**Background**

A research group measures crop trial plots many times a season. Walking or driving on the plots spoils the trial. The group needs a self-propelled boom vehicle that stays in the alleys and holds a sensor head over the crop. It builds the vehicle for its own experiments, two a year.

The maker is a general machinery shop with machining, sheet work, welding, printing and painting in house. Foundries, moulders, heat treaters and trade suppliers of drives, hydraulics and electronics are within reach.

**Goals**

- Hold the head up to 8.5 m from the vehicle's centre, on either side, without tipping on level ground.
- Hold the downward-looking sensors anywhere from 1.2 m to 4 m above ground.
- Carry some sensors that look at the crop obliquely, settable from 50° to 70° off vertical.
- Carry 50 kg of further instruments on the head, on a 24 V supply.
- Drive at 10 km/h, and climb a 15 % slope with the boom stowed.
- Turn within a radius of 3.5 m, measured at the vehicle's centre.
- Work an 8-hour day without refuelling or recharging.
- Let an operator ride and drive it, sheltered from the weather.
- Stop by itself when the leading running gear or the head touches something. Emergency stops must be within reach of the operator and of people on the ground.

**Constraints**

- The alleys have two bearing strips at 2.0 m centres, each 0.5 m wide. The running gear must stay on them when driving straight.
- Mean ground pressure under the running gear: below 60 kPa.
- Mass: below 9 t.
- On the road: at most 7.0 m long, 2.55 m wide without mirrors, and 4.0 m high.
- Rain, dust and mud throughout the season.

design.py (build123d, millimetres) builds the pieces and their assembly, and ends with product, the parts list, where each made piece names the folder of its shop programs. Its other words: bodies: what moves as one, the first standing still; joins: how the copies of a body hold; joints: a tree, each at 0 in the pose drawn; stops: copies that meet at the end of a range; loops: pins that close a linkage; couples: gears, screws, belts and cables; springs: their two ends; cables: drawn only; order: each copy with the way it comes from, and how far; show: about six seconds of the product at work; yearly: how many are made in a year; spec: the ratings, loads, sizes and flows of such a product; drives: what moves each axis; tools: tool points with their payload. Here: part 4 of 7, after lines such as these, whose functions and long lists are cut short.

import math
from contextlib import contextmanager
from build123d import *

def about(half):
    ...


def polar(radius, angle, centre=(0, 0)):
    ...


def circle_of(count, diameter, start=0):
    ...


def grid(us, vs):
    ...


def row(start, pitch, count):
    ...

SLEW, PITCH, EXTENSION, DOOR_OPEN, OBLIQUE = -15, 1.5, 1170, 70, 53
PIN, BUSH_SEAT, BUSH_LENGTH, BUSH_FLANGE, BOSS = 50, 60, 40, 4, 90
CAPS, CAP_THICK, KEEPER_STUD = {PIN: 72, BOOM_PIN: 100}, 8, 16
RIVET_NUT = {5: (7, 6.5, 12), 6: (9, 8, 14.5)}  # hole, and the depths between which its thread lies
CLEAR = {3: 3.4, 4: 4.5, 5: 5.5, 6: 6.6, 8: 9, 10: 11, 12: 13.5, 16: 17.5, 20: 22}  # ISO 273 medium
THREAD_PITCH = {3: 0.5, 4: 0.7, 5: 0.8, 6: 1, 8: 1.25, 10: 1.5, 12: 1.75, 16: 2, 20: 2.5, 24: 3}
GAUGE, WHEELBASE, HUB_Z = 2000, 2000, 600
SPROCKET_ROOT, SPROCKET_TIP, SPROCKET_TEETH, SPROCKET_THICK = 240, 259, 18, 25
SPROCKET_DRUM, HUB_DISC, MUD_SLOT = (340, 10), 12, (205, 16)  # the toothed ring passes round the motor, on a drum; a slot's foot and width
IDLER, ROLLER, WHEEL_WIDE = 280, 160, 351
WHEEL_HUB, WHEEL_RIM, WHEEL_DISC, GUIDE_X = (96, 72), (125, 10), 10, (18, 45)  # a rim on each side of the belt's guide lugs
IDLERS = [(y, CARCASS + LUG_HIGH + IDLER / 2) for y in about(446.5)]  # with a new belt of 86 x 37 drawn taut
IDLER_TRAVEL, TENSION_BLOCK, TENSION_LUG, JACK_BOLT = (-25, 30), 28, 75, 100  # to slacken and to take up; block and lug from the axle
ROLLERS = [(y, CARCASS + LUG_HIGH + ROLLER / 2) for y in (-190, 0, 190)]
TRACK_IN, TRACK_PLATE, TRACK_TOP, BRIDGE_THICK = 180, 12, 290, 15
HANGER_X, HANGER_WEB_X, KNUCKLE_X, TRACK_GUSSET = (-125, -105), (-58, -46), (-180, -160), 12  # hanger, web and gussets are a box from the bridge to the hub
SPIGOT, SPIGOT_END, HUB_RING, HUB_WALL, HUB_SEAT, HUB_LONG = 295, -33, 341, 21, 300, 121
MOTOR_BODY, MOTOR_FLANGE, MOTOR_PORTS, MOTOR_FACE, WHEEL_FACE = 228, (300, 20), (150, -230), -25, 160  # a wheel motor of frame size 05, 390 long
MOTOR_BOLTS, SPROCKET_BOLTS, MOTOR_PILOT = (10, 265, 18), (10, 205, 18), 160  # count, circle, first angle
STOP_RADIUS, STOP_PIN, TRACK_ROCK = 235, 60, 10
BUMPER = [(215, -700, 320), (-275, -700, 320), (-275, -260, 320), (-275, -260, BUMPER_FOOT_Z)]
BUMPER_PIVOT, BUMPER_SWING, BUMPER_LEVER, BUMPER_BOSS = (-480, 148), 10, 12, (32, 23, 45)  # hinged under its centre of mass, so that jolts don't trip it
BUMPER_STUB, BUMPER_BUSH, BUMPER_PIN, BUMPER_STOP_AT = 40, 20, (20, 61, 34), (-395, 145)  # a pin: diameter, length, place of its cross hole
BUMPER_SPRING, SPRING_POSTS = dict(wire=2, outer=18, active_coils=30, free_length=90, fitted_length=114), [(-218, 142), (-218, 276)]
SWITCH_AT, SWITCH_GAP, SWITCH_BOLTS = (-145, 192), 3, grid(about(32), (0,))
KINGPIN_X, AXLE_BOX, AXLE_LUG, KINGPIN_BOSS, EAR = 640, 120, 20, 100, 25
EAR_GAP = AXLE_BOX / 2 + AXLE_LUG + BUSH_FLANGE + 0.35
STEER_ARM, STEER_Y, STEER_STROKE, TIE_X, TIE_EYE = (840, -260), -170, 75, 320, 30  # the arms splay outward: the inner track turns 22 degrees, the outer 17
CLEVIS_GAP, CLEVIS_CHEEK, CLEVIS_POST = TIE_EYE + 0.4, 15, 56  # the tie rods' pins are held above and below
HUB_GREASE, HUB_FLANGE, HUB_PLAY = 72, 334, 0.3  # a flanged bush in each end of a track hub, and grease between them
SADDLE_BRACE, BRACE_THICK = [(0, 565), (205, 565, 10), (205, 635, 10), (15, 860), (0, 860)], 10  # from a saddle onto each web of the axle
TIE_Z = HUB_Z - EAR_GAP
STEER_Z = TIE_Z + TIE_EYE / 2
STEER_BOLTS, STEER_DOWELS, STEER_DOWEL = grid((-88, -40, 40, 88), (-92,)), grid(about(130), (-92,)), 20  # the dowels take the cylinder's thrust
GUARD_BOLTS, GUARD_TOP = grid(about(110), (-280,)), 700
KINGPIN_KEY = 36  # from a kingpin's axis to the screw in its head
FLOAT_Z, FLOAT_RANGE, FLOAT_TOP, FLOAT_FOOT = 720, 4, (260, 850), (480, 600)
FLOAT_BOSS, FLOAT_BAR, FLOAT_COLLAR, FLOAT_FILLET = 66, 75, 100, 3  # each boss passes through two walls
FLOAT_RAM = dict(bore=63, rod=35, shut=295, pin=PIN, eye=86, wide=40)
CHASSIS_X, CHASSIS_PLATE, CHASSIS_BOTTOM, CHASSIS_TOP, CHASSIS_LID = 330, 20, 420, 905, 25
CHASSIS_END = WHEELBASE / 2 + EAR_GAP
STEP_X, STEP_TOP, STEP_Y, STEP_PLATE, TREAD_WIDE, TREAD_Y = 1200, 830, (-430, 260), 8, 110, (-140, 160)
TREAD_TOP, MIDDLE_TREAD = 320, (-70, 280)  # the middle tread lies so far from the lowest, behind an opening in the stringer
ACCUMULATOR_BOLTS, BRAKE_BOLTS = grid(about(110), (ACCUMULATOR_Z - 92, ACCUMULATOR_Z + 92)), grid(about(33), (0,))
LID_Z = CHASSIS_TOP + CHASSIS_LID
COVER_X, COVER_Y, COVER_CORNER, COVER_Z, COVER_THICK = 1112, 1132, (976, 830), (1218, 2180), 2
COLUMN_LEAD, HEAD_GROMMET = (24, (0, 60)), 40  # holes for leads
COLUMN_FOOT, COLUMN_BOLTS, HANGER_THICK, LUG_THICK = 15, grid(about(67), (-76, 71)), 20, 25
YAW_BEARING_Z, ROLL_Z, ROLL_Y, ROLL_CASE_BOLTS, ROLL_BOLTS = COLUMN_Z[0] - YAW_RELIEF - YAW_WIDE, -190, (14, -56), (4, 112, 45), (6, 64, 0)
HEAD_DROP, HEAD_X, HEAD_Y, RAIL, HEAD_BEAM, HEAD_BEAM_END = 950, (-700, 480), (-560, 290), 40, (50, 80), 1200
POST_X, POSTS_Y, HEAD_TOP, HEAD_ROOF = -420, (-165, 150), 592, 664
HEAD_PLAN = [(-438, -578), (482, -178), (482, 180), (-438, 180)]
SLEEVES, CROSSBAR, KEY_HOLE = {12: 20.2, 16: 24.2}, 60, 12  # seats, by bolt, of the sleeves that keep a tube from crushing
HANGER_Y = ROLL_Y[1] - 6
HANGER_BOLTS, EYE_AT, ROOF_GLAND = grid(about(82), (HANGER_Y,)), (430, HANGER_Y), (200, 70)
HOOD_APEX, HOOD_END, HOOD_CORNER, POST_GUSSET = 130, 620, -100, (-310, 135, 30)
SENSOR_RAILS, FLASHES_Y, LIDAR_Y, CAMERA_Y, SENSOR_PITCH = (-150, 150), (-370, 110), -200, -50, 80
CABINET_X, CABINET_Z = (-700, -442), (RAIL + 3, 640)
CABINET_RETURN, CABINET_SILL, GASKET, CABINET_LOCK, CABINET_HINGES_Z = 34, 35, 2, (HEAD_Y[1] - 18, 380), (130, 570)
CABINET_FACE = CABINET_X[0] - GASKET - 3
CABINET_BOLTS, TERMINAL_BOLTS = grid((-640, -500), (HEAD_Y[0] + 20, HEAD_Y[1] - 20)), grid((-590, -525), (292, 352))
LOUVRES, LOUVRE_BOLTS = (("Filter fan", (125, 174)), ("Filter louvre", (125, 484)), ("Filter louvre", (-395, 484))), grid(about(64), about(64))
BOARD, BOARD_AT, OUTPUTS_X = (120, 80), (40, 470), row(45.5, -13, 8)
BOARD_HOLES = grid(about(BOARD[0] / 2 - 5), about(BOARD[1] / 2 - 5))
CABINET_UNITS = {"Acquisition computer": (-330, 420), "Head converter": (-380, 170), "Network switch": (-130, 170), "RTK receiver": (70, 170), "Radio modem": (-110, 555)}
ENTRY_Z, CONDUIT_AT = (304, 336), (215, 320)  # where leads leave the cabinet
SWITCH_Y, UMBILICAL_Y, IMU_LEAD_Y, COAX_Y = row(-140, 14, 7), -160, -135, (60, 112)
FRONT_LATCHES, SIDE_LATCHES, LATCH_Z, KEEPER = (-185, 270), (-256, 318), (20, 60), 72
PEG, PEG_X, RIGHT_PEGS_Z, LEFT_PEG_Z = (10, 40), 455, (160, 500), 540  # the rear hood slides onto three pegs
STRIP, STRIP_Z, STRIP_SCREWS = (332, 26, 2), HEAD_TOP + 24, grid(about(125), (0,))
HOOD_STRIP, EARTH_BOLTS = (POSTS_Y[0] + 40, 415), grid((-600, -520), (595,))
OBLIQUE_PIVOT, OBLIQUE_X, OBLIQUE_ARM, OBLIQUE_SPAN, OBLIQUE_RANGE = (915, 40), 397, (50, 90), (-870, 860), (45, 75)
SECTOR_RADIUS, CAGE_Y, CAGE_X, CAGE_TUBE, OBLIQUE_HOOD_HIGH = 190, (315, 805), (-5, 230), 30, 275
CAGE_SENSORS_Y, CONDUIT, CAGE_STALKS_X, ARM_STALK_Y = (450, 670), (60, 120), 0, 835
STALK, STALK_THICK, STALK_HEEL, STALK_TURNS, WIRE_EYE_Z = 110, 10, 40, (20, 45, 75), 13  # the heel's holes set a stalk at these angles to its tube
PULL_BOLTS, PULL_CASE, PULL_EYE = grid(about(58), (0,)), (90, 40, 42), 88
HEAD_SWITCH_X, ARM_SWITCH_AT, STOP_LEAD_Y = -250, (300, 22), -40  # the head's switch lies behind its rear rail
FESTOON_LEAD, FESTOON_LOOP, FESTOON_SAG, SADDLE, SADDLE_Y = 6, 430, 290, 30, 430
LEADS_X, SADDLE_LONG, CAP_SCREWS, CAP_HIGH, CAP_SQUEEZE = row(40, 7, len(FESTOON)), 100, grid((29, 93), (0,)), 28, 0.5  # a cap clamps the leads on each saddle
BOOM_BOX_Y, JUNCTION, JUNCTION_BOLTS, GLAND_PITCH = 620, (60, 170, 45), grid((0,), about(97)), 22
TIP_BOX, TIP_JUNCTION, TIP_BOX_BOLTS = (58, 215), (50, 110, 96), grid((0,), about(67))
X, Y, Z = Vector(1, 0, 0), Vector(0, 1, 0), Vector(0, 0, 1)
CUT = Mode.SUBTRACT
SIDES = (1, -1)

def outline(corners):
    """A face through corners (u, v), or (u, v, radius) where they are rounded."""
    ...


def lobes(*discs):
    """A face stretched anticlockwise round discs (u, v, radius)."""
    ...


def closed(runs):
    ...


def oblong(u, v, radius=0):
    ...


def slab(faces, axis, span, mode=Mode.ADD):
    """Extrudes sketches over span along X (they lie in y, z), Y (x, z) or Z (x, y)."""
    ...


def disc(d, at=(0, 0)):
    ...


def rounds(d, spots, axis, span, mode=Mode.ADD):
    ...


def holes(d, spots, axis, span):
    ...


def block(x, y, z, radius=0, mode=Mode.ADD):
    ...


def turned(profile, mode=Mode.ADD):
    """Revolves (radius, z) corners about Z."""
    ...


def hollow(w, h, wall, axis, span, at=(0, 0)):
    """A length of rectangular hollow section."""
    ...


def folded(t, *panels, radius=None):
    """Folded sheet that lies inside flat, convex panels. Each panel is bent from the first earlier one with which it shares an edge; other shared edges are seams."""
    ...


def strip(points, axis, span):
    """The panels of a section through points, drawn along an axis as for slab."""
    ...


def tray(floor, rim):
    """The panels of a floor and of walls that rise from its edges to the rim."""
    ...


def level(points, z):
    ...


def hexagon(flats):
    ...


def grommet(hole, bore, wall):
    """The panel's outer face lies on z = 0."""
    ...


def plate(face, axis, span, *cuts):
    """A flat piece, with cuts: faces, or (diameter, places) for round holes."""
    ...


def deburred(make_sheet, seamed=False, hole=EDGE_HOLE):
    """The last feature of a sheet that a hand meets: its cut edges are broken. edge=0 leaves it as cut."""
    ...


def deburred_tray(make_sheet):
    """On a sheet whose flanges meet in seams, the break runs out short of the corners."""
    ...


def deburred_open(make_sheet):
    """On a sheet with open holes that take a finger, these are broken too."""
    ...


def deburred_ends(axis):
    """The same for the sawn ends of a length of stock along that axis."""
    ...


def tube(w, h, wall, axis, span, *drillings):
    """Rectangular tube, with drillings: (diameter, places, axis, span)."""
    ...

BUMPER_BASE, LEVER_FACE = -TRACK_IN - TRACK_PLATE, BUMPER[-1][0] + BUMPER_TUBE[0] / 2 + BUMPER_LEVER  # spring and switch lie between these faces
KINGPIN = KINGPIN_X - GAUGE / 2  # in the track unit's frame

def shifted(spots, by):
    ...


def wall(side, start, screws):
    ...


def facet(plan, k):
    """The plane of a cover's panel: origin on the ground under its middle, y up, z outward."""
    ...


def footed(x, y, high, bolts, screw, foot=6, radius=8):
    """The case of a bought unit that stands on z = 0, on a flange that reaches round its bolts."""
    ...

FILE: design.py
# ---------------------------------------------------------------- sensor head

M5_HOLE, M6_HOLE = RIVET_NUT[5][0], RIVET_NUT[6][0]
BEAM_IN = HEAD_X[1] - HEAD_BEAM[0]
HEAD_SPAN = (HEAD_Y[0] + RAIL, HEAD_Y[1] - RAIL)
HEAD_IMU = (-220, HANGER_Y)


def pair(at):
    return (at - SENSOR_PITCH / 2, at + SENSOR_PITCH / 2)


@deburred
def make_head_lug():
    foot, axis = HEAD_ROOF + 10, HEAD_DROP + ROLL_Z
    return plate(lobes((0, axis, 62), (-60, foot + 4, 4), (60, foot + 4, 4)), Y, (ROLL_Y[1] - LUG_THICK, ROLL_Y[1]), (CLEAR[8], shifted(circle_of(*ROLL_BOLTS), (0, axis))))


@deburred
def make_head_foot():
    return plate(oblong(about(112), (HANGER_Y - 80, HANGER_Y + 80), 15), Z, (HEAD_ROOF, HEAD_ROOF + 10), (CLEAR[12], HANGER_BOLTS))


def bolt_sleeve(bolt, play, length):
    return plate(disc(SLEEVES[bolt] - 0.2), Z, (0, length), (bolt + play, [(0, 0)]))


def make_pivot_sleeve():
    return bolt_sleeve(16, 0.2, HEAD_BEAM[0])


def make_clamp_sleeve():
    return bolt_sleeve(12, 0.2, OBLIQUE_ARM[0])


def make_crossbar_sleeve():
    return bolt_sleeve(12, 2, CROSSBAR)


@deburred_ends(Axis.Y)
def make_head_beam():
    x, z = BEAM_IN + HEAD_BEAM[0] / 2, HEAD_BEAM[1] / 2
    with BuildPart() as beam:
        hollow(*HEAD_BEAM, 3, Y, (HEAD_Y[0], HEAD_BEAM_END), (x, z))
        holes(SLEEVES[16], [OBLIQUE_PIVOT], X, (BEAM_IN, HEAD_X[1]))
        holes(M5_HOLE, grid(SIDE_LATCHES, LATCH_Z[1:]), X, (x, HEAD_X[1]))
        holes(M5_HOLE, grid((x,), (*row(HEAD_Y[0] + 25, STALK_HEEL, 2), *row(HEAD_BEAM_END - 25, -STALK_HEEL, 2))), Z, (0, z))
    return beam.part


def cross_rail(y, *drillings):
    with BuildPart() as rail:
        hollow(RAIL, RAIL, 3, X, (HEAD_X[0], BEAM_IN), (y, RAIL / 2))
        holes(M6_HOLE, [spot for spot in CABINET_BOLTS if spot[1] == y], Z, (RAIL / 2, RAIL))
        holes(M5_HOLE, grid(row(HEAD_X[0] + 25, STALK_HEEL, 2), (y,)), Z, (0, RAIL / 2))
        for drilling in drillings:
            holes(*drilling)
    return rail.part


@deburred_ends(Axis.X)
def make_head_front_rail():
    return cross_rail(HEAD_Y[0] + RAIL / 2, (M5_HOLE, grid(FRONT_LATCHES, LATCH_Z[:1]), Y, (HEAD_Y[0], HEAD_Y[0] + 10)))


@deburred_ends(Axis.X)
def make_head_rear_rail():
    return cross_rail(HEAD_Y[1] - RAIL / 2, (M5_HOLE, shifted(PULL_BOLTS, (HEAD_SWITCH_X, RAIL / 2)), Y, (HEAD_Y[1] - 10, HEAD_Y[1])))


def make_head_side_rail():
    return tube(RAIL, RAIL, 3, Y, HEAD_SPAN)


def sensor_holes(places, side):
    """Screw holes in the wall on the sensors' side, and holes for screw and key in the other."""
    return [(d, [(y, 0) for at in places for y in pair(at)], X, (0, way * RAIL)) for d, way in ((CLEAR[6], side), (KEY_HOLE, -side))]


def make_sensor_rail():
    return tube(RAIL, RAIL, 3, Y, HEAD_SPAN, *sensor_holes(FLASHES_Y, -1), *sensor_holes((LIDAR_Y, CAMERA_Y), 1))


def make_long_post():
    return tube(RAIL, RAIL, 3, Z, (RAIL, HEAD_TOP))


def make_short_post():
    return tube(36, 36, 3, Z, (HEAD_BEAM[1], HEAD_TOP))


def gusset_outline(play=0):
    left, (right, top, radius) = POST_X + RAIL / 2, POST_GUSSET
    return outline([(left, RAIL - play), (right + play, RAIL - play), (right + play, top + play, radius + play), (left, top + play)])


@deburred
def make_post_gusset():
    return plate(gusset_outline(), Y, (HEAD_Y[0], HEAD_Y[0] + 8))


def make_eye_bolt():
    with BuildPart() as eye:
        turned([(0, -90), (6, -90), (6, 0), (15, 0), (15, 6), (9, 14), (0, 14)])
        with Locations(Pos(0, 0, 36) * Rot(0, 90, 0)):
            Torus(24, 6)
    return eye.part


@deburred
def make_head_top_frame():
    windows = [outline([(-380, -490, 20), (380, -160, 10), (380, -120, 10), (-380, -120, 20)]), oblong((-380, 420), (-5, 120), 20)]
    return plate(outline(HEAD_PLAN), Z, (HEAD_TOP, HEAD_TOP + 10), windows, (CLEAR[12], [*HANGER_BOLTS, EYE_AT]))


def make_head_crossbar():
    return tube(CROSSBAR, CROSSBAR, 4, X, (-425, 465), (SLEEVES[12], [(x, 0) for x, _ in (*HANGER_BOLTS, EYE_AT)], Z, about(30)), (M6_HOLE, grid(pair(HEAD_IMU[0]), (0,)), Z, (0, 30)))


def strip_places(on):
    if on == "hood":
        return [Plane((HEAD_X[1] - 2, *HOOD_STRIP), x_dir=Z, z_dir=-X)]
    return [Plane(Location(facet(HEAD_PLAN, k)) * Pos(u * (STRIP[0] + 1), STRIP_Z)) for k, u in ((0, -1), (0, 0), (0, 1), (1, 0))]


def strip_holes(on):
    extrude([plane * disc(CLEAR[5], spot) for plane in strip_places(on) for spot in STRIP_SCREWS], amount=4, both=True, mode=CUT)


@deburred
def make_edge_strip():
    return plate(oblong(about(STRIP[0] / 2), about(STRIP[1] / 2), 2), Z, (0, STRIP[2]), (CLEAR[5], STRIP_SCREWS))


@deburred_tray
def make_head_roof():
    with BuildPart() as roof:
        top, _, *flanges = tray(level(HEAD_PLAN, HEAD_ROOF), level(HEAD_PLAN, HEAD_TOP + 14))  # the cabinet closes the fourth side
        folded(2, top, *flanges)
        holes(CLEAR[12], [*HANGER_BOLTS, EYE_AT], Z, (HEAD_ROOF - 2, HEAD_ROOF))
        holes(CLEAR[6], grid(pair(HEAD_IMU[0]), HEAD_IMU[1:]), Z, (HEAD_ROOF - 2, HEAD_ROOF))
        holes(HEAD_GROMMET, [ROOF_GLAND], Z, (HEAD_ROOF - 2, HEAD_ROOF))
        strip_holes("roof")
    return roof.part


def make_head_grommet():
    return grommet(HEAD_GROMMET, 32, 2)


HOOD_LEFT, HOOD_TOP = POST_X + RAIL / 2 + 2, HEAD_TOP - 4
HOOD_SLOPE = [(HOOD_LEFT, HEAD_Y[0], HOOD_TOP), (HEAD_X[1], HEAD_Y[0], HOOD_APEX), (HEAD_X[1], POSTS_Y[0] - 20, HOOD_TOP)]
HANDLE_PITCH, WHIP_BOLTS = 120, grid((205,), (170, 290))


def handle_places(hood):
    """Planes whose x runs along a handle and whose z looks out of the hood."""
    a, b, c = map(Vector, HOOD_SLOPE)
    side = Plane((HEAD_X[1], -330 if hood == "front" else 400, 225), x_dir=Z, z_dir=X)
    return [side, Plane(a * 0.43 + b * 0.38 + c * 0.19, x_dir=c - b, z_dir=(b - a).cross(c - a))] if hood == "front" else [side]


def handle_holes(planes):
    extrude([plane * disc(CLEAR[6], (u, 0)) for plane in planes for u in about(HANDLE_PITCH / 2)], amount=4, both=True, mode=CUT)


@deburred_tray
def make_front_hood():
    high, apex, corner = HOOD_SLOPE
    foot = (HEAD_X[1], HEAD_Y[0], RAIL)
    with BuildPart() as piece:
        folded(2, HOOD_SLOPE, [high, apex, foot, (HOOD_LEFT, HEAD_Y[0], RAIL)], [apex, corner, (*corner[:2], RAIL), foot])
        block((BEAM_IN - 1, HEAD_X[1]), (HEAD_Y[0], 0), (0, HEAD_BEAM[1]), mode=CUT)
        slab(gusset_outline(2), Y, (HEAD_Y[0], HEAD_Y[0] + 2), CUT)
        handle_holes(handle_places("front"))
        holes(CLEAR[5], grid(FRONT_LATCHES, (LATCH_Z[0] + KEEPER,)), Y, (HEAD_Y[0], HEAD_Y[0] + 2))
        holes(CLEAR[5], [(SIDE_LATCHES[0], LATCH_Z[1] + KEEPER)], X, (HEAD_X[1] - 2, HEAD_X[1]))
    return piece.part


def make_hood_peg():
    return plate(disc(PEG[0]), Z, (0, PEG[1]))


@deburred_tray
def make_rear_hood():
    """It slides forward onto its pegs, and its latch draws it down on the beam."""
    x, low, ridge, start = HEAD_X[1], HEAD_BEAM[1], HEAD_PLAN[2][1], POSTS_Y[0] + 18
    slope = [(x, ridge, HOOD_TOP), (x, HOOD_END, low + 2), (HOOD_CORNER, HOOD_END, low + 2), (HOOD_LEFT, ridge, HOOD_TOP)]
    front, edge = [(x, start, low), (x, start, HOOD_TOP)], [Vector(slope[3]), Vector(HOOD_LEFT, HEAD_Y[1], low + 2)]
    down = (edge[1] - edge[0]).normalized()
    tab = [edge[0] + down * s for s in (32, 140)]  # for the third peg
    with BuildPart() as piece:
        folded(2, slope, [slope[0], slope[1], (x, HOOD_END, low), *front], [slope[2], edge[0], *tab, edge[1]], [*front, (x - 42, start, HOOD_TOP), (x - 42, start, low + 4)], [*tab, tab[1] - X * 38 - down * 50, tab[0] - X * 38])
        holes(PEG[0] + 0.5, grid((PEG_X,), RIGHT_PEGS_Z), Y, (start, start + 2))
        extrude(Plane(edge[0] + down * ((LEFT_PEG_Z - HOOD_TOP) / down.Z) + X * (POST_X - HOOD_LEFT), z_dir=down.cross(X)) * disc(PEG[0] + 1), amount=5, both=True, mode=CUT)
        handle_holes(handle_places("rear"))
        holes(CLEAR[6], WHIP_BOLTS, X, (x - 2, x))
        strip_holes("hood")
        holes(CLEAR[5], [(SIDE_LATCHES[1], LATCH_Z[1] + KEEPER)], X, (x - 2, x))
        extrude(Plane((250, 530, 185), z_dir=(0, HOOD_TOP - low - 2, HOOD_END - ridge)) * disc(50), amount=20, both=True, mode=CUT)
    return piece.part


def make_handle():
    half = HANDLE_PITCH / 2
    with BuildPart() as handle:
        slab(outline([(-half - 10, 0), (-half - 10, 44, 16), (half + 10, 44, 16), (half + 10, 0), (half - 10, 0), (half - 10, 30, 8), (10 - half, 30, 8), (10 - half, 0)]), Y, about(10))
        holes(6, grid(about(half), (0,)), Z, (0, 14))
    return handle.part


def draw_latch(step=0):
    """Latch and keeper as one, shut; the handle unhooks without a tool"""
    with BuildPart() as latch:
        block(about(13), (-11, 22), (0, 5), 3)
        block(about(7), (12, 105), (5, 19))
        block(about(12), (KEEPER - 10, KEEPER + 10), (step, 22), 3)
        rounds(14, [(105, 14)], X, about(27))
        holes(CLEAR[5], [(0, 0)], Z, (0, 5))
        holes(5, [(0, KEEPER)], Z, (step, step + 12))
    return latch.part


def make_hood_latch():
    return draw_latch()


def make_cover_latch():
    return draw_latch(COVER_THICK)


def make_whip_antenna():
    y = WHIP_BOLTS[0][0]
    with BuildPart() as whip:
        rounds(26, [(30, y)], Z, (140, 760))
        for _, z in WHIP_BOLTS:
            block((0, 46), (y - 18, y + 18), (z - 14, z + 14), 4)
        holes(6, WHIP_BOLTS, X, (0, 12))
    return whip.part


def make_wire_stalk():
    heel = [polar(STALK_HEEL, 180 - turn) for turn in STALK_TURNS]
    return plate(lobes((0, 0, 14), (STALK, 0, 10), (*heel[-1], 11), (*heel[1], 11), (*heel[0], 11)), Z, about(STALK_THICK / 2), (CLEAR[5], [(0, 0), (STALK, 0), *heel]))


def make_wire_eye():
    with BuildPart() as eye:
        turned([(0, -20), (2.5, -20), (2.5, 0), (6, 0), (6, 3), (3, 6), (0, 6)])
        with Locations(Pos(0, 0, WIRE_EYE_Z) * Rot(90, 0, 0)):
            Torus(8.5, 2)
    return eye.part


def make_pull_switch():
    """Its eye looks along +x; drawn with the wire taut, as one with its plunger"""
    long, wide, high = PULL_CASE
    with BuildPart() as switch:
        footed(about(long / 2), about(wide / 2), high, PULL_BOLTS, 5, 5, 4)
        rounds(8, [(wide / 2 - 8, high / 2)], X, (0, PULL_EYE - 7))
        with Locations(Pos(PULL_EYE, wide / 2 - 8, high / 2) * Rot(90, 0, 0)):
            Torus(8.5, 2)
        rounds(20, [(15, 0)], Z, (high, high + 8))  # reset button
    return switch.part


def sensor_body(deep, wide, high, radius):
    """A sensor's case: it bears on x = 0, looks down, and has two tapped holes at z = 0."""
    block((0, deep), about(wide / 2), (-15, high - 15), radius)
    holes(6, grid(pair(0), (0,)), X, (0, 14))


def make_lidar():
    with BuildPart() as lidar:
        sensor_body(107, 130, 179, 6)
        block((15, 92), about(50), (-15, -11), 5, CUT)  # window
        rounds(18, grid((30, 70), (0,)), Z, (164, 184))
    return lidar.part


def make_flash():
    with BuildPart() as flash:
        sensor_body(100, 130, 190, 4)
        block((8, 92), about(56), (-15, -9), 4, CUT)
        rounds(18, [(50, 0)], Z, (175, 195))
    return flash.part


def make_camera():
    with BuildPart() as camera:
        sensor_body(70, 100, 110, 5)
        rounds(58, [(35, 0)], Z, (-40, -15))
        holes(46, [(35, 0)], Z, (-40, -34))
    return camera.part


def make_multispectral_camera():
    with BuildPart() as camera:
        sensor_body(110, 140, 120, 8)
        holes(22, grid((35, 75), (-40, 0, 40)), Z, (-15, -9))
    return camera.part


def unit_bolts(name):
    return shifted(grid(pair(0), (0,)), CABINET_UNITS[name])


def cabinet_unit(wide, high, deep, fins=0):
    """A unit that stands on the cabinet's back, held from behind."""
    with BuildPart() as unit:
        slab(oblong(about(wide / 2), about(high / 2), 5), X, (-deep, 0))
        if fins:
            slab([oblong((y, y + 8), about(high / 2)) for y in row(14 - wide / 2, 20, fins)], X, (-deep, 12 - deep), CUT)
        holes(6, grid(pair(0), (0,)), X, (-14, 0))
    return unit.part


def make_acquisition_computer():
    return cabinet_unit(280, 220, 95, 13)


def make_head_converter():
    return cabinet_unit(215, 115, 50)


def make_network_switch():
    return cabinet_unit(160, 110, 60)


def make_rtk_receiver():
    return cabinet_unit(170, 120, 55)


def make_radio_modem():
    return cabinet_unit(100, 80, 40)


def make_terminal_block():
    with BuildPart() as terminals:
        (left, low), (right, high) = TERMINAL_BOLTS[0], TERMINAL_BOLTS[-1]
        slab(oblong((left - 12, right + 12), (low - 12, high + 12), 4), Y, (0, 36))
        holes(5, TERMINAL_BOLTS, Y, (0, 12))
    return terminals.part


def make_trigger_board():
    return plate(oblong(about(BOARD[0] / 2), about(BOARD[1] / 2), 3), Z, (0, 1.6), (3.2, BOARD_HOLES))


def make_standoff():
    return plate(hexagon(5.5), Z, (0, 16), (3, [(0, 0)]))


HINGE_LEAVES = (CABINET_X[0] + 20, HEAD_Y[0] + 47)  # the screws' places on the cabinet's side and on its door


def hinge_bolts(u, middles=CABINET_HINGES_Z):
    return grid((u,), [z + dz for z in middles for dz in about(20)])


@deburred
def make_cabinet_body():
    (door, back), (near, far) = CABINET_X, HEAD_Y
    with BuildPart() as body:
        folded(2, *strip([(door, near + CABINET_RETURN), (door, near), (back, near), (back, far), (door, far), (door, far - CABINET_RETURN)], Z, CABINET_Z))
        holes(CLEAR[6], [CABINET_LOCK], X, (door, door + 2))
        holes(M5_HOLE, hinge_bolts(HINGE_LEAVES[0]), Y, (near, near + 2))
        holes(CLEAR[5], [*TERMINAL_BOLTS, *EARTH_BOLTS], Y, (near, near + 2))
        holes(HEAD_GROMMET, [CONDUIT_AT], X, (back - 2, back))
        holes(CLEAR[6], [spot for name in CABINET_UNITS for spot in unit_bolts(name)], X, (back - 2, back))
        holes(CLEAR[3], shifted(BOARD_HOLES, BOARD_AT), X, (back - 2, back))
        slab(cabinet_slot(), X, (back - 2, back), CUT)
    return body.part


def cabinet_slot(out=0):
    """The leads pass here."""
    return oblong((-183 - out, 129 + out), (282 - out, 358 + out), 20 + out)


def make_cable_entry():
    """Its membrane closes round each lead."""
    low, high = ENTRY_Z
    with BuildPart() as entry:
        slab(cabinet_slot(5), X, (-4, 2))
        slab(cabinet_slot(6), X, (-2, 0), CUT)
        slab(cabinet_slot(), X, (-2, 0))
        holes(17, [(UMBILICAL_Y, high)], X, (-4, 2))
        holes(8, [*grid((*SWITCH_Y[:5], STOP_LEAD_Y, *COAX_Y), (low,)), *grid((IMU_LEAD_Y, *(BOARD_AT[0] - x for x in OUTPUTS_X[:6])), (high,))], X, (-4, 2))
    return entry.part


def make_door_strip():
    return plate(oblong(about(12), about(30)), X, (0, 8), (6, [(0, 0)]))


DOORWAY = ((HEAD_Y[0] + CABINET_RETURN, HEAD_Y[1] - CABINET_RETURN), (CABINET_Z[0] + CABINET_SILL, CABINET_Z[1] - CABINET_SILL))
CABINET_DOOR = ((HEAD_Y[0] + 2, HEAD_Y[1] - 2), (CABINET_Z[0] + 2, CABINET_Z[1] - 16))


def make_door_sill():
    return plate(oblong(DOORWAY[0], (CABINET_Z[0], DOORWAY[1][0])), X, (0, 2))


def make_door_header():
    (near, far), low, top = DOORWAY[0], DOORWAY[1][1], CABINET_Z[1]
    return plate(outline([(near, low), (far, low), (far, top), (HEAD_Y[1], top), (HEAD_Y[1], top + 36, 3), (HEAD_Y[0], top + 36, 3), (HEAD_Y[0], top), (near, top)]), X, (0, 2))


def make_door_gasket():
    return plate(oblong(*((a + 3, b - 3) for a, b in CABINET_DOOR), 6), X, (-GASKET - 1, 0), oblong(*DOORWAY), (8, [CABINET_LOCK]))  # the door squeezes it by a third


@deburred
def make_cabinet_floor():
    return plate(oblong(CABINET_X, HEAD_Y, 4), Z, (RAIL, CABINET_Z[0]), (CLEAR[6], CABINET_BOLTS), (8, [(-570, -130)]))


@deburred_tray
def make_cabinet_lid():
    plan = [(CABINET_X[0] - 22, HEAD_Y[0] - 2), (CABINET_X[1] + 2, HEAD_Y[0] - 2), (CABINET_X[1] + 2, HEAD_Y[1] + 2), (CABINET_X[0] - 22, HEAD_Y[1] + 2)]
    with BuildPart() as lid:
        folded(2, *tray(level(plan, CABINET_Z[1] + 38), level(plan, CABINET_Z[1] - 12)))
    return lid.part


@deburred
def make_cabinet_door():
    vents = [oblong((y - 54, y + 54), (z - 54, z + 54), 4) for _, (y, z) in LOUVRES]
    screws = [*hinge_bolts(HINGE_LEAVES[1]), *(spot for _, at in LOUVRES for spot in shifted(LOUVRE_BOLTS, at))]
    return plate(oblong(*CABINET_DOOR, 6), X, (CABINET_FACE, CABINET_FACE + 3), vents, (CLEAR[5], screws), (CLEAR[6], [CABINET_LOCK]))


def filter_hood(inside):
    """A rain hood, open below, over a filter mat; it bears on x = 0."""
    with BuildPart() as hood:
        slab(oblong(about(75), about(75), 6), X, (-32, 0))
        block((-29, -14), about(56), (-75, 50), mode=CUT)
        slab(oblong(about(52), about(52), 4), X, (0, inside))
        holes(90, [(0, 0)], X, (-14, inside))
        holes(5, LOUVRE_BOLTS, X, (-12, 0))
    return hood.part


def make_filter_louvre():
    return filter_hood(10)


def make_filter_fan():
    return filter_hood(45)


def make_cabinet_hinge():
    """Both leaves as one, shut"""
    x, y, (side, door) = CABINET_FACE - 4, HEAD_Y[0] - 4, HINGE_LEAVES
    with BuildPart() as hinge:
        rounds(12, [(x - 2, y - 2)], Z, about(32))
        block((x, side + 9), (y, HEAD_Y[0]), about(30))
        block((x - 4, CABINET_FACE), (y, door + 9), about(30))
        holes(CLEAR[5], hinge_bolts(side, (0,)), Y, (y, HEAD_Y[0]))
        holes(5, hinge_bolts(door, (0,)), X, (x - 4, CABINET_FACE))
    return hinge.part


def make_cabinet_lock():
    with BuildPart() as lock:
        turned([(0, -16), (3, -16), (3, 0), (14, 0), (14, 6), (0, 6)])
        block(about(4), about(20), (6, 22), 3)
    return lock.part


# ---------------------------------------------------------------- oblique unit

def on_sector(angle, radius=SECTOR_RADIUS):
    return polar(radius, 180 - angle, OBLIQUE_PIVOT)


@deburred_open
def make_sector():
    (y, z), (low, high), half = OBLIQUE_PIVOT, OBLIQUE_RANGE, 6.25
    corners = [(y - 210, 8), (y + 270, 8), (y + 270, 90, 10), (y + 185, 310, 12), (y + 150, 270, 10), (y + 140, 150, 30), (y + 60, 170, 20), (y + 30, 285, 15), (y - 100, 285, 60), (y - 210, 180, 60)]
    ends = [angle + side * math.degrees(0.25 / SECTOR_RADIUS) for angle, side in ((low, 1), (high, -1))]
    arc = lambda radius, angles: [Vector(on_sector(a, radius)) for a in angles]
    cap = lambda angle, side, way: [Vector(polar(half, 180 - angle + turn, on_sector(angle))) for turn in (0, 90 * side, 180 * side)][::way]
    slot = closed([arc(SECTOR_RADIUS + half, (ends[0], sum(ends) / 2, ends[1])), cap(ends[1], -1, 1), arc(SECTOR_RADIUS - half, (ends[1], sum(ends) / 2, ends[0])), cap(ends[0], 1, -1)])
    return plate(outline(corners), X, (BEAM_IN - 8, BEAM_IN), slot, (16.2, [OBLIQUE_PIVOT]), (10, [on_sector(a, SECTOR_RADIUS + 30) for a in row(low, 7.5, 5)]), (36, [(y + 200, 130), (y + 10, 150)]))


@deburred_ends(Axis.Y)
def make_oblique_arm():
    return tube(*OBLIQUE_ARM, 3, Y, OBLIQUE_SPAN, (SLEEVES[16], [(0, 0)], X, about(30)), (SLEEVES[12], [(-SECTOR_RADIUS, 0)], X, about(30)),
                (M5_HOLE, grid((0,), row(ARM_STALK_Y, -STALK_HEEL, 2)), Z, (-OBLIQUE_ARM[1] / 2, 0)), (M5_HOLE, shifted(PULL_BOLTS, ARM_SWITCH_AT), X, (0, 30)))


CAGE_SPAN = (CAGE_X[0] - CAGE_TUBE / 2, OBLIQUE_X - OBLIQUE_ARM[0] / 2)
OBLIQUE_HOOD_BOLTS = grid((50, 310), (0,))


@deburred_ends(Axis.X)
def make_cage_bar():
    return tube(CAGE_TUBE, CAGE_TUBE, 3, X, CAGE_SPAN, (M5_HOLE, OBLIQUE_HOOD_BOLTS, Y, about(CAGE_TUBE)), (M5_HOLE, grid(row(CAGE_STALKS_X, STALK_HEEL, 2), (0,)), Z, (-CAGE_TUBE, 0)))


@deburred_ends(Axis.Y)
def make_cage_rail():
    return tube(CAGE_TUBE, CAGE_TUBE, 3, Y, (CAGE_Y[0] + CAGE_TUBE / 2, CAGE_Y[1] - CAGE_TUBE / 2), *sensor_holes(CAGE_SENSORS_Y, 1))


OBLIQUE_HOOD_X, OBLIQUE_HOOD_Y = (CAGE_SPAN[0], CAGE_SPAN[1] - 6), (CAGE_Y[0] - CAGE_TUBE / 2, CAGE_Y[1] + CAGE_TUBE / 2)
OBLIQUE_HANDLE = Plane((120, 540, OBLIQUE_HOOD_HIGH), x_dir=Y, z_dir=Z)


@deburred
def make_oblique_hood():
    left, right = OBLIQUE_HOOD_X
    with BuildPart() as piece:
        folded(2, *strip([(left, 18), (left, OBLIQUE_HOOD_HIGH), (right, OBLIQUE_HOOD_HIGH), (right, 18)], Y, OBLIQUE_HOOD_Y))
        handle_holes([OBLIQUE_HANDLE])
    return piece.part


@deburred
def make_oblique_hood_end():
    return plate(oblong(OBLIQUE_HOOD_X, (-12, OBLIQUE_HOOD_HIGH), 4), Y, about(1), (CLEAR[5], OBLIQUE_HOOD_BOLTS), (HEAD_GROMMET, [CONDUIT]))


# ---------------------------------------------------------------- wiring

def terminal_box(size, bolts):
    with BuildPart() as box:
        footed(about(size[0] / 2), about(size[1] / 2), size[2], bolts, 6, radius=4)
    return box.part


def make_junction_box():
    return terminal_box(JUNCTION, JUNCTION_BOLTS)


def make_tip_box():
    return terminal_box(TIP_JUNCTION, TIP_BOX_BOLTS)


@deburred_ends(Axis.X)
def make_lead_saddle():
    with BuildPart() as rod:
        rounds(SADDLE, [(0, 0)], X, (0, SADDLE_LONG))
        holes(5, CAP_SCREWS, Z, (0, SADDLE))
    return rod.part


# ---------------------------------------------------------------- where the pieces sit, in the order in which they go together

PLACES, BODIES, STEPS, RAMS, CARRIERS = {}, {}, [[]], {}, {}
JOINS, JOINTS, LOOPS, COUPLES, STOPS, SPRINGS, DRIVES, CABLES = [], [], [], [], [], [], [], []
SCREWS = {"Cap screw": "ISO4762", "Hexagon bolt": "ISO4017", "Button screw": "ISO7380", "Nut": "ISO4032", "Lock nut": "ISO7040", "Washer": "ISO7089"}  # screws in tapped holes are set with medium thread lock
HERE = Location()


def numbers(vector):
    return [round(c, 7) + 0 for c in vector]


def point(axis, spot, at):
    """The point at a place (u, v) of a sketch across an axis, as for slab."""
    return Vector(at, *spot) if axis.X else Vector(spot[0], at, spot[1]) if axis.Y else Vector(*spot, at)


def seat(axis, spot, at):
    """Stands a round piece there, with its z along the axis."""
    return Location(Plane(point(axis, spot, at), x_dir=Y if axis.X else X, z_dir=axis))


def aimed(start, end, pin):
    """Lays a piece's x from start toward end, with its y along the pin."""
    along = (Vector(end) - Vector(start)).normalized()
    return Location(Plane(start, x_dir=along, z_dir=along.cross(pin)))


def listed(names):
    return [names] if isinstance(names, str) else list(names)


class Link:
    """A body of the machine, and the frame in which its pieces are placed."""

    def __init__(self, body, frame=HERE):
        self.body, self.frame = body, frame
        BODIES.setdefault(body, [])

    def within(self, place=HERE, body=None):
        return Link(body or self.body, self.frame * place)

    def spot(self, at):
        return numbers((self.frame * Pos(Vector(at))).position)

    def way(self, along):
        return numbers((self.frame * Pos(Vector(along))).position - self.frame.position)

    def route(self, way, travel, then):
        if then is None:
            return {"from": self.way(way), "travel": travel}
        return {"path": [self.way(move) for move in (way * travel, *(then if isinstance(then, list) else [then]))]}

    def put(self, piece, place=HERE, way=Z, travel=300, beside=None, in_place=None, then=None, **joins):
        """Adds a copy that comes from that way, or goes in together with the last one. joins: weld=, press=, glue=, crimp= name the copies that it is joined to."""
        PLACES.setdefault(piece, []).append(self.frame * place)
        name = f"{piece}-{len(PLACES[piece])}"
        BODIES[self.body].append(name)
        JOINS.extend([name, other, kind] for kind, others in joins.items() for other in listed(others))
        if beside:
            STEPS[-1][-1]["put"].append(name)
        else:
            STEPS[-1].append({"put": [name], **({"in_place": in_place} if in_place else self.route(way, travel, then))})
        return name

    def screws(self, kind, spots, axis, at, then=None):
        """Screws or nuts whose heads bear at that coordinate and look along the axis."""
        travel = int(kind.rpartition("x")[2]) + 5 if "x" in kind.split()[-1] else 30
        return [self.put(kind, seat(axis, spot, at), axis, travel, beside=k, then=then) for k, spot in enumerate(spots)]

    def rivet_nuts(self, d, spots, axis, at, wall):
        for k, spot in enumerate(spots):
            self.put(f"Rivet nut M{d}", seat(axis, spot, at), axis, 20, beside=k, crimp=wall)

    def capped(self, piece, cap, line, place=HERE, way=Z, travel=100, weld=()):
        """A tube bent along that line, with a disc welded into each end."""
        with self.aside(f"{piece.lower()} {len(PLACES.get(piece, ())) + 1}", way, travel):
            name = self.put(piece, place)
            for end, inner in (line[:2], line[:-3:-1]):
                inward = (Vector(inner) - Vector(end)).normalized()
                self.within(place).put(cap, Location(Plane(end, z_dir=inward)), -inward, 20, weld=name)
        JOINS.extend([name, other, "weld"] for other in listed(weld))

    def nipple(self, place, size, z):
        """Screws a grease nipple into the boss of that size and place."""
        self.within(place).put("Grease nipple", seat(Y, (0, z), size / 2), Y, 15)

    def bushes(self, boss, axis, spot, span, piece="Pivot bush"):
        """Presses a flanged bush into each end of a boss."""
        return [self.put(piece, seat(axis * -side, spot, at), axis * side, 60, press=boss) for side, at in zip((-1, 1), span)]

    @contextmanager
    def aside(self, group, way=Z, travel=600, then=None):
        """What is put inside is built as a group, which then comes from that way."""
        STEPS.append([])
        yield
        steps = STEPS.pop()
        STEPS[-1] += [{"group": group, "steps": steps}, {"put": ["@" + group], **self.route(way, travel, then)}]

    def joint(self, name, kind, on, at, axis, span=None, **words):
        JOINTS.append({"name": name, "type": kind, "on": on.body, "moves": self.body, "at": self.spot(at), "axis": self.way(axis), **({"range": list(span)} if span else {}), **words})

    def loop(self, other, at, axis):
        LOOPS.append({"between": [self.body, other.body], "at": self.spot(at), "axis": self.way(axis)})

    def via(self, at, along):
        return [self.body, self.spot(at), self.way(Vector(along).normalized())]


def drive(joint, by, rated, peak, speed, brake=True):
    """brake: a spring brake, a self-locking worm or screw, or a cylinder's holding valve."""
    DRIVES.append({"joint": joint, "by": list(by), "rated": rated, "peak": peak, "speed": speed, "brake": brake})


def cable(d, finish, *through):
    CABLES.append({"d": d, "finish": finish, "through": list(through)})


def trace(bend, *stations):
    """The way of a lead from point to point, with round corners. The points lie in the frame of the link named before them."""
    spots = []
    for station in stations:
        if isinstance(station, Link):
            link = station
        else:
            spots.append((link.body, Vector(link.spot(station))))
    legs = [b - a for (_, a), (_, b) in zip(spots, spots[1:])]
    room = [leg.length / (1 + (0 < k < len(legs) - 1)) for k, leg in enumerate(legs)]
    way = [(*spots[0], legs[0])]
    for k, (body, corner) in enumerate(spots[1:-1]):
        back = min(bend * math.tan(math.radians(legs[k].get_angle(legs[k + 1])) / 2), room[k], room[k + 1])
        way += [(body, corner + leg.normalized() * back * side, leg) for leg, side in ((legs[k], -1), (legs[k + 1], 1))]
    way.append((*spots[-1], legs[-1]))
    return [[body, numbers(at), numbers(leg.normalized())] for k, (body, at, leg) in enumerate(way) if not k or (at - way[k - 1][1]).length > 1]


def lead(d, finish, *stations, bend=0):
    cable(d, finish, *trace(bend or 3.5 * d, *stations))


def ram(name, piece, base, tip, start, end, pin, shut, stroke, way, travel=300, then=None):
    """A cylinder between pins on two links, both given in the base link's frame."""
    start, end = Vector(start), Vector(end)
    barrel, rod = base.within(body=name + " barrel"), base.within(body=name + " rod")
    out, place = (end - start).length - shut, aimed(start, end, pin)
    pair = barrel.put(piece + " barrel", place, way, travel, then=then), rod.put(piece + " rod", place * Pos(shut + out, 0, 0), beside=True)
    RAMS[name] = barrel.within(place)
    barrel.joint(name + " swing", "hinge", base, start, pin)
    rod.joint(name + " stroke", "slide", barrel, end, (end - start).normalized(), (round(-out, 1), round(stroke - out, 1)))
    rod.loop(tip, end, pin)
    return pair


def copies(name, piece):
    return [place * piece for place in PLACES[name]]


def made(material, finish, *names):
    return {name: {"folder": name.lower().replace(" ", "_"), "material": material, "finish": finish} for name in names}


def bought(name, material, finish, grams, *threads, **words):
    return {"bought": name, "material": material, "finish": finish, "grams": grams, **({"threads": sum(threads, [])} if threads else {}), **words}


def tapped(d, spots, axis, span):
    return [{"male": False, "d": d, "pitch": THREAD_PITCH[d], "from": numbers(point(axis, spot, span[0])), "to": numbers(point(axis, spot, span[1]))} for spot in spots]


def stud(d, start, length):
    return [{"male": True, "d": d, "pitch": THREAD_PITCH[d], "from": [0, 0, start], "to": [0, 0, start - length]}]


def fasteners():
    return {name: {"bought": f"{standard} {name.split()[-1]}"} for name in PLACES for kind, standard in SCREWS.items() if name.startswith(kind + " M")}


WHEEL_MOTOR = "two-speed radial piston wheel motor 470/235 cm3, 350 bar, 228 x 390, with taper bearings, spring brake 4500 N m and speed encoder"
TRACK_BEARING = "ball bearing 40 x 80 x 18 with wide inner ring and triple-lip seals"
STEERING_RAM = "through-rod hydraulic steering cylinder 80/40 x 150, 180 bar, with shock valves and position encoder"
FLOAT_CYLINDER = "hydraulic cylinder 63/35 x 80 with bushed, greased eyes, holding valve, position encoder and pressure sensors, 210 bar"
SLEWING_RING = "sealed four-point ball slewing ring bearing 976 x 720 x 80, 120 teeth of module 8"
ROTARY_UNION = "hydraulic rotary union, 12 ways, with slip ring and absolute encoder"
CHASSIS = Link("chassis")


def weld_axle(axle, piece, webs=()):
    """webs: the chassis sides on which a fixed axle's saddles lie."""
    beam = axle.put(piece, Pos(0, 0, HUB_Z))
    for side, web in zip(SIDES, webs):
        strap = axle.put("Rear saddle", Pos(side * (CHASSIS_X + 1.5 * CHASSIS_PLATE), 0, 0), X * side, 260, weld=[beam, web])
        for way in SIDES:
            axle.put("Saddle brace", Pos(side * (CHASSIS_X + 2 * CHASSIS_PLATE), way * (AXLE_BOX + BRACE_THICK) / 2, 0) * Rot(0, 0, 90 - 90 * side), Y * way, 160, weld=[beam, strap])
    bosses = []
    for side in SIDES:
        end = Pos(side * KINGPIN_X, 0, HUB_Z) * Rot(0, 0, 90 - 90 * side)
        lugs = [axle.put("Axle lug", end * Pos(0, 0, z), way, 60, weld=beam) for z, way in ((AXLE_BOX / 2, Z), (-AXLE_BOX / 2 - AXLE_LUG, -Z))]
        bosses.append(axle.put("Kingpin boss", end * Pos(0, 0, -AXLE_BOX / 2 - AXLE_LUG), Z, 180, weld=lugs))
    axle.put("Steering shelf", way=-Z, travel=60, weld=beam)
    return beam, bosses


def bush_axle(axle, bosses):
    for side, boss in zip(SIDES, bosses):
        axle.bushes(boss, Z, (side * KINGPIN_X, 0), (HUB_Z - AXLE_BOX / 2 - AXLE_LUG, HUB_Z + AXLE_BOX / 2 + AXLE_LUG))
        axle.nipple(Pos(side * KINGPIN_X, 0, HUB_Z) * Rot(0, 0, 90 - 90 * side), KINGPIN_BOSS, 0)


def fit_wheel(frame, name, piece, spot, way):
    wheel = frame.within(body=name)
    with frame.aside(name, way, 330):
        hub = wheel.put("Wheel hub", seat(X, spot, -WHEEL_WIDE / 2))
        for side in SIDES:
            web = wheel.put(piece + " disc", seat(X, spot, side * (WHEEL_WIDE - WHEEL_RIM[0]) / 2), X * side, 80, weld=hub)
            rim = wheel.put(piece + " rim", seat(X * -side, spot, side * WHEEL_WIDE / 2), X * side, 140, weld=web)
        axle = frame.put("Wheel axle", seat(X, spot, -TRACK_IN), X, 2 * TRACK_IN)
        for side in SIDES:
            frame.put("Wheel bearing inner ring", seat(X * -side, spot, side * TRACK_IN), X * side, 40, press=axle)
            wheel.put("Wheel bearing outer ring", seat(X * -side, spot, side * WHEEL_WIDE / 2), beside=True, press=hub)
    wheel.joint(name, "hinge", frame, (0, *spot), X)
    return rim


def fit_knuckle(axle, side, name):
    knuckle = axle.within(Pos(side * GAUGE / 2, 0, 0) * Rot(0, 0, 90 - 90 * side), name + " knuckle")
    hub, top = (0, HUB_Z), HUB_Z + EAR_GAP + EAR
    with knuckle.aside(name + " knuckle", X, 400):
        web = knuckle.put("Knuckle plate")
        knuckle.put("Knuckle spigot", seat(X, hub, KNUCKLE_X[1]), X, 60, weld=web)
        stop = knuckle.put("Rock stop", seat(X, (0, HUB_Z - STOP_RADIUS), KNUCKLE_X[0]), X, 60, weld=web)
        knuckle.put("Upper ear", Pos(KINGPIN, 0, HUB_Z + EAR_GAP), -X, 60, weld=web)
        arm = knuckle.put("Steering arm", Pos(KINGPIN, 0, TIE_Z - EAR / 2) * Rot(90 - 90 * side, 0, 0), -X, 60, weld=web)
        for y in about(45):
            knuckle.put("Knuckle gusset", Pos(0, y, 0), -Z, 100, weld=[web, arm])
        clevis = knuckle.within(Pos(STEER_ARM[0] - GAUGE / 2, side * STEER_ARM[1], TIE_Z) * Rot(0, 0, 90 - 90 * side))
        post = clevis.put("Clevis post", Pos(0, CLEVIS_POST, 0), Z, 60, weld=arm)
        clevis.put("Clevis cheek", Pos(0, 0, CLEVIS_GAP), Z, 60, weld=post)
    knuckle.put("Kingpin", seat(-Z, (KINGPIN, 0), top), Z, 240)
    knuckle.screws("Hexagon bolt M10x30", [(KINGPIN + KINGPIN_KEY, 0)], Z, top + 12)
    knuckle.joint(name + " steering", "hinge", axle, (KINGPIN, *hub), Z)
    return knuckle, stop

def fit_bumper(frame, piece, side, stop):
    """A spring holds the bar forward against its stop. About 90 N push it 15 back, where the switch opens; it has 33 of travel."""
    bumper, handed, long = frame.within(body=piece.lower()), lambda spot: (side * spot[0], spot[1]), BUMPER_BOSS[2]
    pivot, start, middle = handed(BUMPER_PIVOT), BUMPER_BASE - BUMPER_STUB - 0.2, BUMPER_BASE - BUMPER_PIN[2]
    pad = frame.within(seat(-X, handed(SWITCH_AT), BUMPER_BASE))
    pad.put("Bumper switch", travel=60)
    pad.screws("Cap screw M6x16", SWITCH_BOLTS, Z, 7)
    with bumper.aside(bumper.body, -X, 600):
        foot = bumper.put("Bumper foot", Pos(LEVER_FACE - BUMPER_LEVER / 2, 0, 0) * Rot(0, 0, 90 - 90 * side))
        boss = bumper.put("Bumper boss", seat(-X, pivot, start), -X, 60, weld=foot)
        bumper.put("Bumper pin", seat(X, handed(SPRING_POSTS[0]), middle - BUMPER_PIN[2]), X, 60, weld=foot)
        bar = bumper.put(piece, way=-X, travel=600, weld=foot)
        bumper.put("Bumper cap", seat(-X, handed(BUMPER[0][1:]), BUMPER[0][0]), X, 20, weld=bar)
        for way, x in ((X, start), (-X, start - long)):
            bumper.put("Bumper bush", seat(-way, pivot, x), way, 40, press=boss)
    frame.put("Clevis screw", seat(-X, pivot, start - long - 0.2), -X, 100)
    low, high = (Vector(middle, *handed(post)) + Z * way * BUMPER_PIN[0] / 2 for post, way in zip(SPRING_POSTS, SIDES))
    spring = frame.put("Bumper spring", Pos(low), Y * side, 25, then=[Z * 150, -X * 100])
    SPRINGS.append({"copy": spring, "from": [frame.body, frame.spot(high)], "to": [bumper.body, frame.spot(low)]})
    bumper.joint(bumper.body, "hinge", frame, (start - long / 2, *pivot), X * -side, (0, BUMPER_SWING))
    STOPS.extend({"joint": bumper.body, "at": at, "between": [foot, stop]} for at in (0, BUMPER_SWING))


def fit_track(knuckle, stop, side, name, bumper):
    """Track frame, wheels, motor and belt; the units of one side are those of the other, turned round."""
    frame, sprocket = knuckle.within(body=name + " track frame"), knuckle.within(body=name + " sprocket")
    hub, outer = (0, HUB_Z), TRACK_IN + TRACK_PLATE
    with frame.aside(name + " track frame", X, 400):
        bridge = frame.put("Track bridge")
        plates = [frame.put("Track plate", Pos(x, 0, 0), -Z, 60, weld=bridge) for x in (TRACK_IN, -outer)]
        hanger = frame.put("Track hanger", travel=60, weld=bridge)
        on_spigot = seat(X, hub, (KNUCKLE_X[1] + SPIGOT_END - HUB_LONG) / 2) * Rot(0, 0, 55)
        housing = frame.put("Track hub", on_spigot, -X, HUB_LONG + 10, weld=hanger)
        gussets = [frame.put("Track gusset", Pos(0, y, 0), X, 220, weld=[bridge, hanger, housing]) for y in about((HUB_RING + TRACK_GUSSET) / 2)]
        frame.put("Hanger web", way=X, travel=260, weld=[bridge, housing, *gussets])
        (y, z), hands = IDLERS[1], [(1, Rot(0, 0, 0)), (-1, Rot(0, 180, 0))]
        for web, (hand, turn) in zip(plates, hands):
            frame.put("Tension lug", Pos(hand * outer, y - TENSION_LUG, z) * turn, X * hand, 100, weld=web)
        if bumper:
            mounts = (("Bumper pin", BUMPER_STOP_AT), ("Bumper stub", BUMPER_PIVOT), ("Bumper pin", SPRING_POSTS[1]))
            rest, *_ = [frame.put(piece, seat(-X, (side * u, v), BUMPER_BASE), -X, 60, weld=plates[1]) for piece, (u, v) in mounts]
        for way, end in ((-X, on_spigot), (X, on_spigot * Pos(0, 0, HUB_LONG) * Rot(0, 180, 0))):
            frame.put("Track bush", end, way, BUSH_LENGTH + 10, press=housing)
        frame.nipple(on_spigot, HUB_RING, HUB_GREASE)
        wheels = {f"{name} {piece.lower()} {k + 1}": fit_wheel(frame, f"{name} {piece.lower()} {k + 1}", piece, spot, -Z)
                  for piece, spots in (("Roller", ROLLERS), ("Idler", IDLERS)) for k, spot in enumerate(spots)}
        for hand, turn in hands:
            frame.screws("Hexagon bolt M16x40", [IDLERS[0], *ROLLERS], X * hand, hand * outer)
            frame.put("Tension block", Pos(hand * outer, y, z) * turn, X * hand, 60)
            frame.screws("Hexagon bolt M16x60", [(y, z)], X * hand, hand * (outer + 20))
            frame.screws("Nut M12", [(hand * (outer + 14), z)], -Y, y - TENSION_LUG, X * hand * 300)
            frame.screws(f"Hexagon bolt M12x{JACK_BOLT}", [(hand * (outer + 14), z)], -Y, y - TENSION_BLOCK - JACK_BOLT, then=[X * hand * 80, Z * 700])
        if bumper:
            fit_bumper(frame, bumper, side, rest)
    knuckle.put("Thrust ring", Pos(0, *hub), X, 260)
    motor = knuckle.put("Wheel motor case", Pos(0, *hub), X, 460), sprocket.put("Wheel motor shaft", Pos(0, *hub), beside=True)
    for spot in circle_of(*MOTOR_BOLTS):  # past the rim of the wheel flange
        knuckle.screws("Hexagon bolt M16x60", shifted([spot], hub), X, MOTOR_FACE + MOTOR_FLANGE[1], [Vector(0, *spot).normalized() * 10, X * 250])
    with sprocket.aside(sprocket.body, X, 260):
        wheel = sprocket.put("Sprocket", Pos(0, *hub))
        shell = sprocket.put("Sprocket drum", seat(X, hub, SPROCKET_THICK / 2), X, 60, weld=wheel)
        sprocket.put("Hub disc", Pos(WHEEL_FACE, *hub), X, 60, weld=shell)
    sprocket.screws("Hexagon bolt M16x40", shifted(circle_of(*SPROCKET_BOLTS), hub), X, WHEEL_FACE + HUB_DISC)
    belt = frame.put("Track belt", in_place="wound")  # endless: it is levered on with the idler slack, and runs round, though drawn rigid with its frame
    frame.joint(name + " track rock", "hinge", knuckle, (HANGER_X[0], *hub), X, about(TRACK_ROCK), holds_by="load")
    sprocket.joint(name + " drive", "hinge", knuckle, (MOTOR_FACE, *hub), X * side * (1 if name.startswith("front") else -1))
    STOPS.extend({"joint": name + " track rock", "at": at, "between": [hanger, stop]} for at in about(TRACK_ROCK))
    COUPLES.extend({"follows": joint, "drive": name + " drive", "between": [drum, wheel], "belt": belt} for joint, drum in wheels.items())
    drive(name + " drive", motor, 1700, 2400, 780)  # the torque at full displacement, the speed (12 km/h) at half


def fit_axle_gear(axle, end):
    rod, foot, out = axle.within(body=end + " steering rod"), HUB_Z - AXLE_BOX / 2 + 20, [Z * 20, -Y * 120, Z * 400]
    cylinder = axle.put("Steering cylinder barrel", way=-Y), rod.put("Steering cylinder rod", beside=True)
    for k, spot in enumerate(STEER_DOWELS):
        axle.put("Steering dowel", seat(-Z, spot, foot), Z, 45, beside=k, then=out, press=f"Steering shelf-{1 + (end == 'front')}")
    axle.screws("Hexagon bolt M16x40", STEER_BOLTS, Z, foot, out)
    rod.joint(end + " steering", "slide", axle, (0, STEER_Y, STEER_Z), X, about(STEER_STROKE))
    drive(end + " steering", cylinder, 45000, 67000, 70, brake=False)
    knuckles = []
    for side in SIDES:
        hand = "left" if (side > 0) == (end == "front") else "right"
        knuckle, stop = fit_knuckle(axle, side, f"{end} {hand}")
        tie, inner, outer = axle.within(body=f"{end} {hand} tie rod"), (side * TIE_X, STEER_Y), (side * STEER_ARM[0], STEER_ARM[1])
        tie.put("Tie rod", Location(Plane((*inner, TIE_Z), x_dir=Vector(outer) - Vector(inner), z_dir=Z)), -Y, 250)
        for link, spot in ((rod, inner), (axle.within(body=knuckle.body), outer)):
            link.put("Clevis screw", seat(Z, spot, TIE_Z + CLEVIS_GAP + CLEVIS_CHEEK), Z, 72, then=-Y * 300)
        tie.joint(tie.body, "hinge", rod, (*inner, STEER_Z), Z)
        tie.loop(knuckle, (*outer, STEER_Z), Z)
        fit_track(knuckle, stop, side, f"{end} {hand}", end == "front" and hand.capitalize() + " bumper")
        knuckles.append(knuckle)
    return knuckles


def build_carrier():
    front, rear = Link("front axle", Pos(0, -WHEELBASE / 2, 0)), CHASSIS.within(Pos(0, WHEELBASE / 2, 0) * Rot(0, 0, 180))
    lid = CHASSIS.put("Chassis lid")
    CHASSIS.put("Lower ring seat", Pos(0, 0, LID_Z), Z, 60, weld=lid)
    sides = [CHASSIS.put("Chassis side", Pos(x, 0, 0), -Z, 100, weld=lid) for x in (CHASSIS_X, -CHASSIS_X - CHASSIS_PLATE)]
    for y in about(430):
        CHASSIS.put("Chassis bulkhead", Pos(0, y, 0), -Z, 550, weld=[lid, *sides])
    bulkhead = CHASSIS.put("Pivot bulkhead", Pos(0, EAR_GAP - WHEELBASE / 2, 0), -Z, 550, weld=[lid, *sides])
    nose = CHASSIS.put("Chassis nose", Pos(0, -CHASSIS_END - CHASSIS_PLATE, 0), -Y, 100, weld=[lid, *sides])
    CHASSIS.put("Chassis tail", Pos(0, CHASSIS_END, 0), Y, 100, weld=[lid, *sides])
    face = -AXLE_BOX / 2 - FLOAT_BOSS  # of the float cylinders' bosses, in the axle's frame
    on_chassis, pivot = front.within(body="chassis"), (0, FLOAT_Z + 12)
    for web, y in ((nose, -EAR_GAP - CHASSIS_PLATE), (bulkhead, EAR_GAP)):
        on_chassis.put("Pivot eye", seat(Y, pivot, y), -Y, 40, then=-Z * 400, weld=web)
    for side, web in zip(SIDES, sides):
        on_chassis.put("Float boss", seat(-Y, (side * FLOAT_TOP[0], FLOAT_TOP[1]), face), -Y, 260, weld=[nose, bulkhead])
        inside = STEP_X - STEP_PLATE
        shelf = CHASSIS.put("Step shelf", Pos(side * (inside + CHASSIS_X + CHASSIS_PLATE) / 2, 0, 0), X * side, 200, weld=web)
        leg = CHASSIS.put("Step leg", Pos(side * (inside - TREAD_WIDE - STEP_PLATE / 2), 0, 0), -Z, 300, weld=shelf)
        stringer = CHASSIS.put("Step stringer", Pos(side * (inside + STEP_PLATE / 2), 0, 0), X * side, 100, weld=shelf)
        for y, z in (MIDDLE_TREAD, (0, 0)):
            CHASSIS.put("Step tread", Pos(side * (inside - TREAD_WIDE / 2), y, z), -Z, 200 + z, weld=[stringer, leg])
    with rear.aside("rear axle", -Z, 300):
        beam, bosses = weld_axle(rear, "Rear axle beam", sides[::-1])
    JOINS.extend([beam, web, "weld"] for web in sides)
    bush_axle(rear, bosses)
    with front.aside("front axle", -Z, 450):
        beam, bosses = weld_axle(front, "Front axle beam")
        saddles = [front.put("Axle saddle", Pos(0, y, 0), Z, 100, weld=beam) for y in about(28)]
        boss = front.put("Kingpin boss", seat(Y, pivot, -AXLE_BOX / 2 - AXLE_LUG) * Rot(0, 0, 90), -Y, 180, weld=saddles)
        for side in SIDES:
            front.put("Float foot", seat(-Y, (side * FLOAT_FOOT[0], FLOAT_FOOT[1]), face), -Y, 160, weld=beam)
        front.bushes(boss, Y, pivot, about(AXLE_BOX / 2 + AXLE_LUG))
        front.nipple(seat(Y, pivot, 0) * Rot(0, 0, 90), KINGPIN_BOSS, 0)
        bush_axle(front, bosses)
    on_chassis.put("Kingpin", seat(Y, pivot, -EAR_GAP - CHASSIS_PLATE), -Y, 240)
    on_chassis.screws("Hexagon bolt M10x30", [(KINGPIN_KEY, pivot[1])], -Y, -EAR_GAP - CHASSIS_PLATE - 12)
    front.joint("axle float", "hinge", CHASSIS, (0, 0, pivot[1]), Y, about(FLOAT_RANGE))
    for side, hand in zip(SIDES, ("left", "right")):
        top, foot = ((side * x, face - 0.2 - FLOAT_RAM["wide"] / 2, z) for x, z in (FLOAT_TOP, FLOAT_FOOT))
        cylinder = ram(hand + " float", "Float cylinder", on_chassis, front, top, foot, Y * side, FLOAT_RAM["shut"], 80, -Y)
        for link, (x, _, z) in ((on_chassis, top), (front, foot)):
            end = face - FLOAT_RAM["wide"] - 0.4
            link.put("Pin cap", seat(-Y, (x, z), end), -Y, 30)
            link.screws("Hexagon bolt M12x25", [(x, z)], -Y, end - CAP_THICK)
    drive("axle float", cylinder, 25000, 31000, 3)  # both cylinders give this together, one pushing and one pulling; one is named
    knuckles = [*fit_axle_gear(front, "front"), *fit_axle_gear(rear, "rear")]
    CHASSIS.put("Accumulator", Pos(0, CHASSIS_END + CHASSIS_PLATE, 0), Y, 20, then=Z * 400)
    CHASSIS.screws("Hexagon bolt M10x30", ACCUMULATOR_BOLTS, Y, CHASSIS_END + CHASSIS_PLATE + 8)
    for axle in (front, rear):
        axle.put("Axle guard", way=-Y)
        axle.screws("Cap screw M8x16", GUARD_BOLTS, Z, GUARD_TOP)
    return front, rear, knuckles


FRONT_AXLE, REAR_AXLE, KNUCKLES = build_carrier()


SLEW_DRIVE = "two-stage planetary slew gearbox 42:1, 3400 N m, with spring brake 150 N m at its input and pinion of 17 teeth"
SLEW_MOTOR = "hydraulic orbital motor 50 cm3, 140 bar, 93 N m, 1200 rpm, with cross-line relief and brake shuttle valve"
DOOR_STAY = "telescopic friction stay 300 to 500, holding 400 N"
DOOR_HINGE = "cab door hinge with stop at 90 degrees"
TURRET = Link("turret", Rot(0, 0, SLEW))
